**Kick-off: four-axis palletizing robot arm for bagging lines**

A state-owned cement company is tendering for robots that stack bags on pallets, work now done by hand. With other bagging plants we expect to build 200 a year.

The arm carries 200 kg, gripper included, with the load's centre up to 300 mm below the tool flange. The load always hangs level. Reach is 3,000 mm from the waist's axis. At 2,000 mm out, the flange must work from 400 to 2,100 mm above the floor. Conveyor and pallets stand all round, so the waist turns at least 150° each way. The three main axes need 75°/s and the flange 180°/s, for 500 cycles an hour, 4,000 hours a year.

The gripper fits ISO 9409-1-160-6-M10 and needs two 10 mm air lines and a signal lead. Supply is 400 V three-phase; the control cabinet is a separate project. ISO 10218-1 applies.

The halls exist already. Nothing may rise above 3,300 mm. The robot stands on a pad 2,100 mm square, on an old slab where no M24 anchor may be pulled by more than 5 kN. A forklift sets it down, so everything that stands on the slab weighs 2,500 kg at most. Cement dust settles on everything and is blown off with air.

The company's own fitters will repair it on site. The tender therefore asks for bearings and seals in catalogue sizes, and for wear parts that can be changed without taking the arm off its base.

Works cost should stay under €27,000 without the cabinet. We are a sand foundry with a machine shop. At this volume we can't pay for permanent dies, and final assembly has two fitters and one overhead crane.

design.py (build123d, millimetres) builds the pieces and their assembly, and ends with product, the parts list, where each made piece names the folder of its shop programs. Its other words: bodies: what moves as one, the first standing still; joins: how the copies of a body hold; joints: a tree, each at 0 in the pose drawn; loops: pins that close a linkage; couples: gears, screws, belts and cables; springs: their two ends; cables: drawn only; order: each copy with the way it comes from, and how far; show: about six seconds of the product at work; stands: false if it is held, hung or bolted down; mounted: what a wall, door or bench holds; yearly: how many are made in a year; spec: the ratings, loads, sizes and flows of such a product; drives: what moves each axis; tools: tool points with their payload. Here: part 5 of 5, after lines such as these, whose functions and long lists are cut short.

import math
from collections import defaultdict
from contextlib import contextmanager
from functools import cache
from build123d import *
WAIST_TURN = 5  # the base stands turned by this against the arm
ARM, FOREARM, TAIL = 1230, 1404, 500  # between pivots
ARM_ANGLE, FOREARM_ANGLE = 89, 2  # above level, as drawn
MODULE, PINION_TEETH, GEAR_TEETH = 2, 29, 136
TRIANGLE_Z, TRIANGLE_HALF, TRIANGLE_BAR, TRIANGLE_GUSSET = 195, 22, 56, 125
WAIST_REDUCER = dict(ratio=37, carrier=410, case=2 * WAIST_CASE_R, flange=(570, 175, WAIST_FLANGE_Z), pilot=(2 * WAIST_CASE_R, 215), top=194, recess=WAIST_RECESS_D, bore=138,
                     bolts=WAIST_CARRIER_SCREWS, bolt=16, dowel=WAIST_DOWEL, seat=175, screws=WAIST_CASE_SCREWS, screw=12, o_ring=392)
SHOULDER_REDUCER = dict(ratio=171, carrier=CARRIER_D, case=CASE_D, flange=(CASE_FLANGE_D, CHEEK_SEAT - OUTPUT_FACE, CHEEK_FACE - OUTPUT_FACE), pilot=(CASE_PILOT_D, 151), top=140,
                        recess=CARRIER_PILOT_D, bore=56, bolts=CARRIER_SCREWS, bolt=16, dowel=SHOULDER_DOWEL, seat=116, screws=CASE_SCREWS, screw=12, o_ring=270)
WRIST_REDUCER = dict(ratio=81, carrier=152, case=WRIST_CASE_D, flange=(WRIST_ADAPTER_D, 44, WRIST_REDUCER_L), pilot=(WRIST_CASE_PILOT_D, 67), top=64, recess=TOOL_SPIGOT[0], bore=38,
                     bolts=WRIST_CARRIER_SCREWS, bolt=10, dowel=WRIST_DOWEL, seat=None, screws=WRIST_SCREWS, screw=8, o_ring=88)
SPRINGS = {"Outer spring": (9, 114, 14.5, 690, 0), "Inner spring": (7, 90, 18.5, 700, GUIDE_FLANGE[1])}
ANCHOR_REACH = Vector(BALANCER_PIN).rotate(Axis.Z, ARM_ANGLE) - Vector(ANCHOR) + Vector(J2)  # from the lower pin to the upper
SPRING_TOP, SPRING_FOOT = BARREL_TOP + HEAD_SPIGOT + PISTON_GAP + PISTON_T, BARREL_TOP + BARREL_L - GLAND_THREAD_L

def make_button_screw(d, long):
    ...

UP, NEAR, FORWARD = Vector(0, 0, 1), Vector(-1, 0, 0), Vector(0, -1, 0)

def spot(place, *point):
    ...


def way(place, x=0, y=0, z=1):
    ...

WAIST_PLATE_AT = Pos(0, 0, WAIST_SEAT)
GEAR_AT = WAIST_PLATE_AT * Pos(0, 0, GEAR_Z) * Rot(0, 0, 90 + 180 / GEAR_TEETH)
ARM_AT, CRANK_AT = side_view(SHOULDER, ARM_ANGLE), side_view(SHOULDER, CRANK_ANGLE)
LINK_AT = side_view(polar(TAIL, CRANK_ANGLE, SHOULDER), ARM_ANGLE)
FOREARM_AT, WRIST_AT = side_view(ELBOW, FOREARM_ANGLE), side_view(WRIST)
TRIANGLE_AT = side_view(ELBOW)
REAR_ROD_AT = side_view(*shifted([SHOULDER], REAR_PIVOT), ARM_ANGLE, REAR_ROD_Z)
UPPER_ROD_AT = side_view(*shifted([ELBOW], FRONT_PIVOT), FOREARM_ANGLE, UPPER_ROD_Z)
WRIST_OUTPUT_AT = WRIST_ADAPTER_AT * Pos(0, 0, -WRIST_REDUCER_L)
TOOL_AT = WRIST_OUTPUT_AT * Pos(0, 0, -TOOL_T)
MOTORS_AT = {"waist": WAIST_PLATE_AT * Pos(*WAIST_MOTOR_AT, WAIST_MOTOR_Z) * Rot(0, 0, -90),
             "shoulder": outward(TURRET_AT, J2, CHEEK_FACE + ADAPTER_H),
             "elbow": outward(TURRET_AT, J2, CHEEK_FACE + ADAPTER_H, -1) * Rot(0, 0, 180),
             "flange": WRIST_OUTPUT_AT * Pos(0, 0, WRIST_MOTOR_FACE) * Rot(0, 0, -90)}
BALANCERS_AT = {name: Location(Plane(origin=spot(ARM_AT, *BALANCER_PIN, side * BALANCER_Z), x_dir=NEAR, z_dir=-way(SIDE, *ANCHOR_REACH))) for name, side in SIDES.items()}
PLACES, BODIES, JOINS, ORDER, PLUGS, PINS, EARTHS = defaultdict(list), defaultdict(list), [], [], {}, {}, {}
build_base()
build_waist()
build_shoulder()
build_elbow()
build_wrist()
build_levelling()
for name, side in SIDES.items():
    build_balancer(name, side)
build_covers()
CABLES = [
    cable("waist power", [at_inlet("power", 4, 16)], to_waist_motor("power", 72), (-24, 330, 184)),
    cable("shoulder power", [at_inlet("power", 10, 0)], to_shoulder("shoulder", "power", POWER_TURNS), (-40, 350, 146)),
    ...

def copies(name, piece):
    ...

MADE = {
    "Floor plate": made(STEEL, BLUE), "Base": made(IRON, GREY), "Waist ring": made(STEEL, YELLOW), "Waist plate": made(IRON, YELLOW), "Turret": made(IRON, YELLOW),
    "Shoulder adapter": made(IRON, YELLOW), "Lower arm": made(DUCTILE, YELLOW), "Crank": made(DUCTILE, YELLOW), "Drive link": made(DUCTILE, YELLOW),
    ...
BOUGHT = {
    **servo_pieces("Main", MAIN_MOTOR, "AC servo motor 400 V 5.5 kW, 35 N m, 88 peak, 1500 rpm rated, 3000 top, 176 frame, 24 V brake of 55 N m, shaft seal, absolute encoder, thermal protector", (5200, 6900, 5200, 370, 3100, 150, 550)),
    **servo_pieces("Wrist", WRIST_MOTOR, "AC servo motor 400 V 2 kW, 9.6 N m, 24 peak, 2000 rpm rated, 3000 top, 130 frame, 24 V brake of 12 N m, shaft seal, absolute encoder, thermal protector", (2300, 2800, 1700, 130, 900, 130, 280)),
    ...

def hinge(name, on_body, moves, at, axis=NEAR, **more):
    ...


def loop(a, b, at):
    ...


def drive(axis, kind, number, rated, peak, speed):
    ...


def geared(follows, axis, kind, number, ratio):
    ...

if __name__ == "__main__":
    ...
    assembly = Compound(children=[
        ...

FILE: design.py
        *copies("Screw button M3x6", make_button_screw(3, 6)),  # Screw button M3x6
        *copies("Screw button M3x10", make_button_screw(3, 10)),  # Screw button M3x10
        *copies("Screw button M4x10", make_button_screw(4, 10)),  # Screw button M4x10
        *copies("Screw button M5x20", make_button_screw(5, 20)),  # Screw button M5x20
        *copies("Screw button M6x10", make_button_screw(6, 10)),  # Screw button M6x10
        *copies("Screw button M6x12", make_button_screw(6, 12)),  # Screw button M6x12
        *copies("Screw button M6x16", make_button_screw(6, 16)),  # Screw button M6x16
        *copies("Screw button M10x20", make_button_screw(10, 20)),  # Screw button M10x20
        *copies("Screw button M10x25", make_button_screw(10, 25)),  # Screw button M10x25
        *copies("Screw button M10x30", make_button_screw(10, 30)),  # Screw button M10x30
    ])

product = {
    "name": "Four-axis palletizing robot",
    "yearly": 200,
    "pieces": {name: {"folder": name.lower().replace(" ", "_")} | piece for name, piece in MADE.items()} | BOUGHT,
    "bodies": dict(BODIES),
    # Every screw, buffer stud and balancer thread is tightened with threadlocker; the slotted nuts lock themselves
    "joins": JOINS,
    # The three main ranges are the controller's, which also keeps 30 to 155 degrees between lower arm and forearm. Buffers are met 1 to 3 degrees beyond both ends of the waist,
    # of the shoulder and of that angle, and above the elbow's range; downward, the elbow ends on the arm's buffer, or with the arm far forward on the floor
    "joints": [
        hinge("waist", "ground", "turret", WAIST_PLATE_AT.position, UP, range=[WAIST_TURN - 165, WAIST_TURN + 165]),
        hinge("shoulder", "turret", "arm", ARM_AT.position, range=[15 - ARM_ANGLE, 130 - ARM_ANGLE], after={"elbow": -17}),
        hinge("elbow", "turret", "crank", CRANK_AT.position, range=[-100 - FOREARM_ANGLE, 15 - FOREARM_ANGLE], after={"shoulder": -44}),
        hinge("forearm pivot", "arm", "forearm", FOREARM_AT.position),
        hinge("link pivot", "crank", "link", LINK_AT.position),
        hinge("rear rod pivot", "turret", "rear rod", REAR_ROD_AT.position),
        hinge("triangle pivot", "arm", "triangle", spot(TRIANGLE_AT, 0, 0, TRIANGLE_Z)),
        hinge("upper rod pivot", "triangle", "upper rod", UPPER_ROD_AT.position),
        hinge("wrist pivot", "forearm", "wrist", WRIST_AT.position),
        hinge("flange", "wrist", "flange", WRIST_OUTPUT_AT.position, UP, range=[-360, 360]),
        *[hinge(f"{name} balancer pivot", "arm", f"{name} barrel", at.position) for name, at in BALANCERS_AT.items()],
        *[{"name": f"{name} balancer stroke", "type": "slide", "on": f"{name} barrel", "moves": f"{name} piston", "at": list(spot(at, 0, 0, SPRING_FOOT)), "axis": list(way(at))}
          for name, at in BALANCERS_AT.items()],
        hinge("centre gear", "turret", "centre gear", GEAR_AT.position, UP),
        *[hinge(f"{axis} rotor", "wrist" if axis == "flange" else "turret", f"{axis} rotor", at.position, UP if axis in ("waist", "flange") else NEAR) for axis, at in MOTORS_AT.items()],
    ],
    "loops": [
        loop("link", "forearm", spot(LINK_AT, ARM, 0)), loop("rear rod", "triangle", spot(REAR_ROD_AT, ARM, 0)), loop("upper rod", "wrist", spot(UPPER_ROD_AT, FOREARM, 0)),
        *[loop(f"{name} piston", "turret", spot(at, 0, 0, ANCHOR_REACH.length)) for name, at in BALANCERS_AT.items()],
    ],
    "couples": [
        geared("centre gear", "waist", "Waist", 1, -WAIST_REDUCER["ratio"]),
        {"follows": "waist rotor", "drive": "centre gear", "ratio": -GEAR_TEETH / PINION_TEETH, "between": ["Pinion-1", "Centre gear-1"]},
        geared("shoulder rotor", "shoulder", "Shoulder", 1, SHOULDER_REDUCER["ratio"]),
        geared("elbow rotor", "elbow", "Shoulder", 2, SHOULDER_REDUCER["ratio"]),
        geared("flange rotor", "flange", "Wrist", 1, WRIST_REDUCER["ratio"]),
    ],
    "springs": [{"copy": f"{spring}-{k}", "from": [f"{name} piston", list(spot(at, 0, 0, SPRING_TOP))], "to": [f"{name} barrel", list(spot(at, 0, 0, SPRING_FOOT - seat))]}
                for k, (name, at) in enumerate(BALANCERS_AT.items(), 1) for spring, (*_, seat) in SPRINGS.items()],

    # Waist 35 N m x 173.5 x 0.76, shoulder and elbow 35 x 171 x 0.78, flange 9.6 x 81 x 0.8; above the motors' rated speed the lasting torque falls.
    # At full reach, weight and payload ask 6.0 kN m of the shoulder: the two balancers give 1.9 of it and the drive 4.1. The elbow's drive holds 3.8 alone.
    "drives": [drive("waist", "Main", 1, 4500, 11000, 85), drive("shoulder", "Main", 2, 4500, 11000, 85), drive("elbow", "Main", 3, 4500, 11000, 85), drive("flange", "Wrist", 1, 600, 1500, 200)],
    "tools": [{"on": "Tool flange-1", "at": list(TOOL_AT.position), "payload_kg": 200}],
    # The controller stands in a cabinet of its own (3 x 400 V, 15 kVA). It holds the isolator, a breaker for each drive and a fuse for each 24 V rail.
    # Its two-channel stop circuit, with the switch on the gate of the robot's fence, takes the torque off all four drives and drops the brake relays.
    # Motor rail, 400 V from drives 1 to 3, 17 A rated and 42 A peak each: power inlet, 14 mm cables (4 x 4 mm2 + brake pair), large plugs of the waist, shoulder and elbow servos.
    # Motor rail, 400 V from drive 4, 6 A rated and 15 A peak: power inlet, 10 mm cable (4 x 1.5 mm2 + brake pair), medium plug of the wrist servo.
    # Brake rail, 24 V from the cabinet's supply through one relay each, 3 x 1.3 A and 0.9 A: the brake pairs of the same cables.
    # Encoder rail, 5 V and 0.15 A from each drive, with its RS-485 pair: signal inlet, four shielded 7 mm cables, small plugs on the servos' covers.
    # Backup rail, 3.6 V and 0.2 mA from the battery board: 5 mm cable to the signal inlet, and on in the encoder cables.
    # Tool rail, 24 V and 2 A, with six signals of the I/O board: signal inlet, 7 mm cable, tool socket. Air, 6 bar: two 10 mm tubes from the bulkhead unions to the manifold.
    # Earth, 6 mm2: power inlet, stud on the connector plate, base, waist plate, lower arm, forearm, so that no bearing carries it; each servo by its own cable.
    # The leads are torsion cables, loose between the waist's two clamps; the wrist's are laced into one bundle from the turret's clip to the forearm's.
    # The harness is made up on a bench: its plugs pass the tube, the brackets and the turret's walls. The last line is the waist reducer's drain hose, which ends at the plugged union.
    "cables": CABLES,
    "order": ORDER,
    "show": [
        {"move": {"waist": 35, "shoulder": -38, "elbow": -52}, "seconds": 1.5},
        {"move": {"shoulder": -10, "elbow": -10}, "seconds": 1},
        {"move": {"waist": -135, "flange": 180}, "seconds": 2},
        {"move": {"shoulder": -55, "elbow": -40}, "seconds": 1},
        {"move": {"waist": 0, "shoulder": 0, "elbow": 0, "flange": 0}, "seconds": 2},
    ],
    "stands": False,
    "mounted": ["Floor plate-1"],  # on twelve M24 floor anchors, which are the user's
    "spec": {"grams": 2046000, "volts": 400, "mates": [["Tool flange-1", "PCD 160"]]},
}
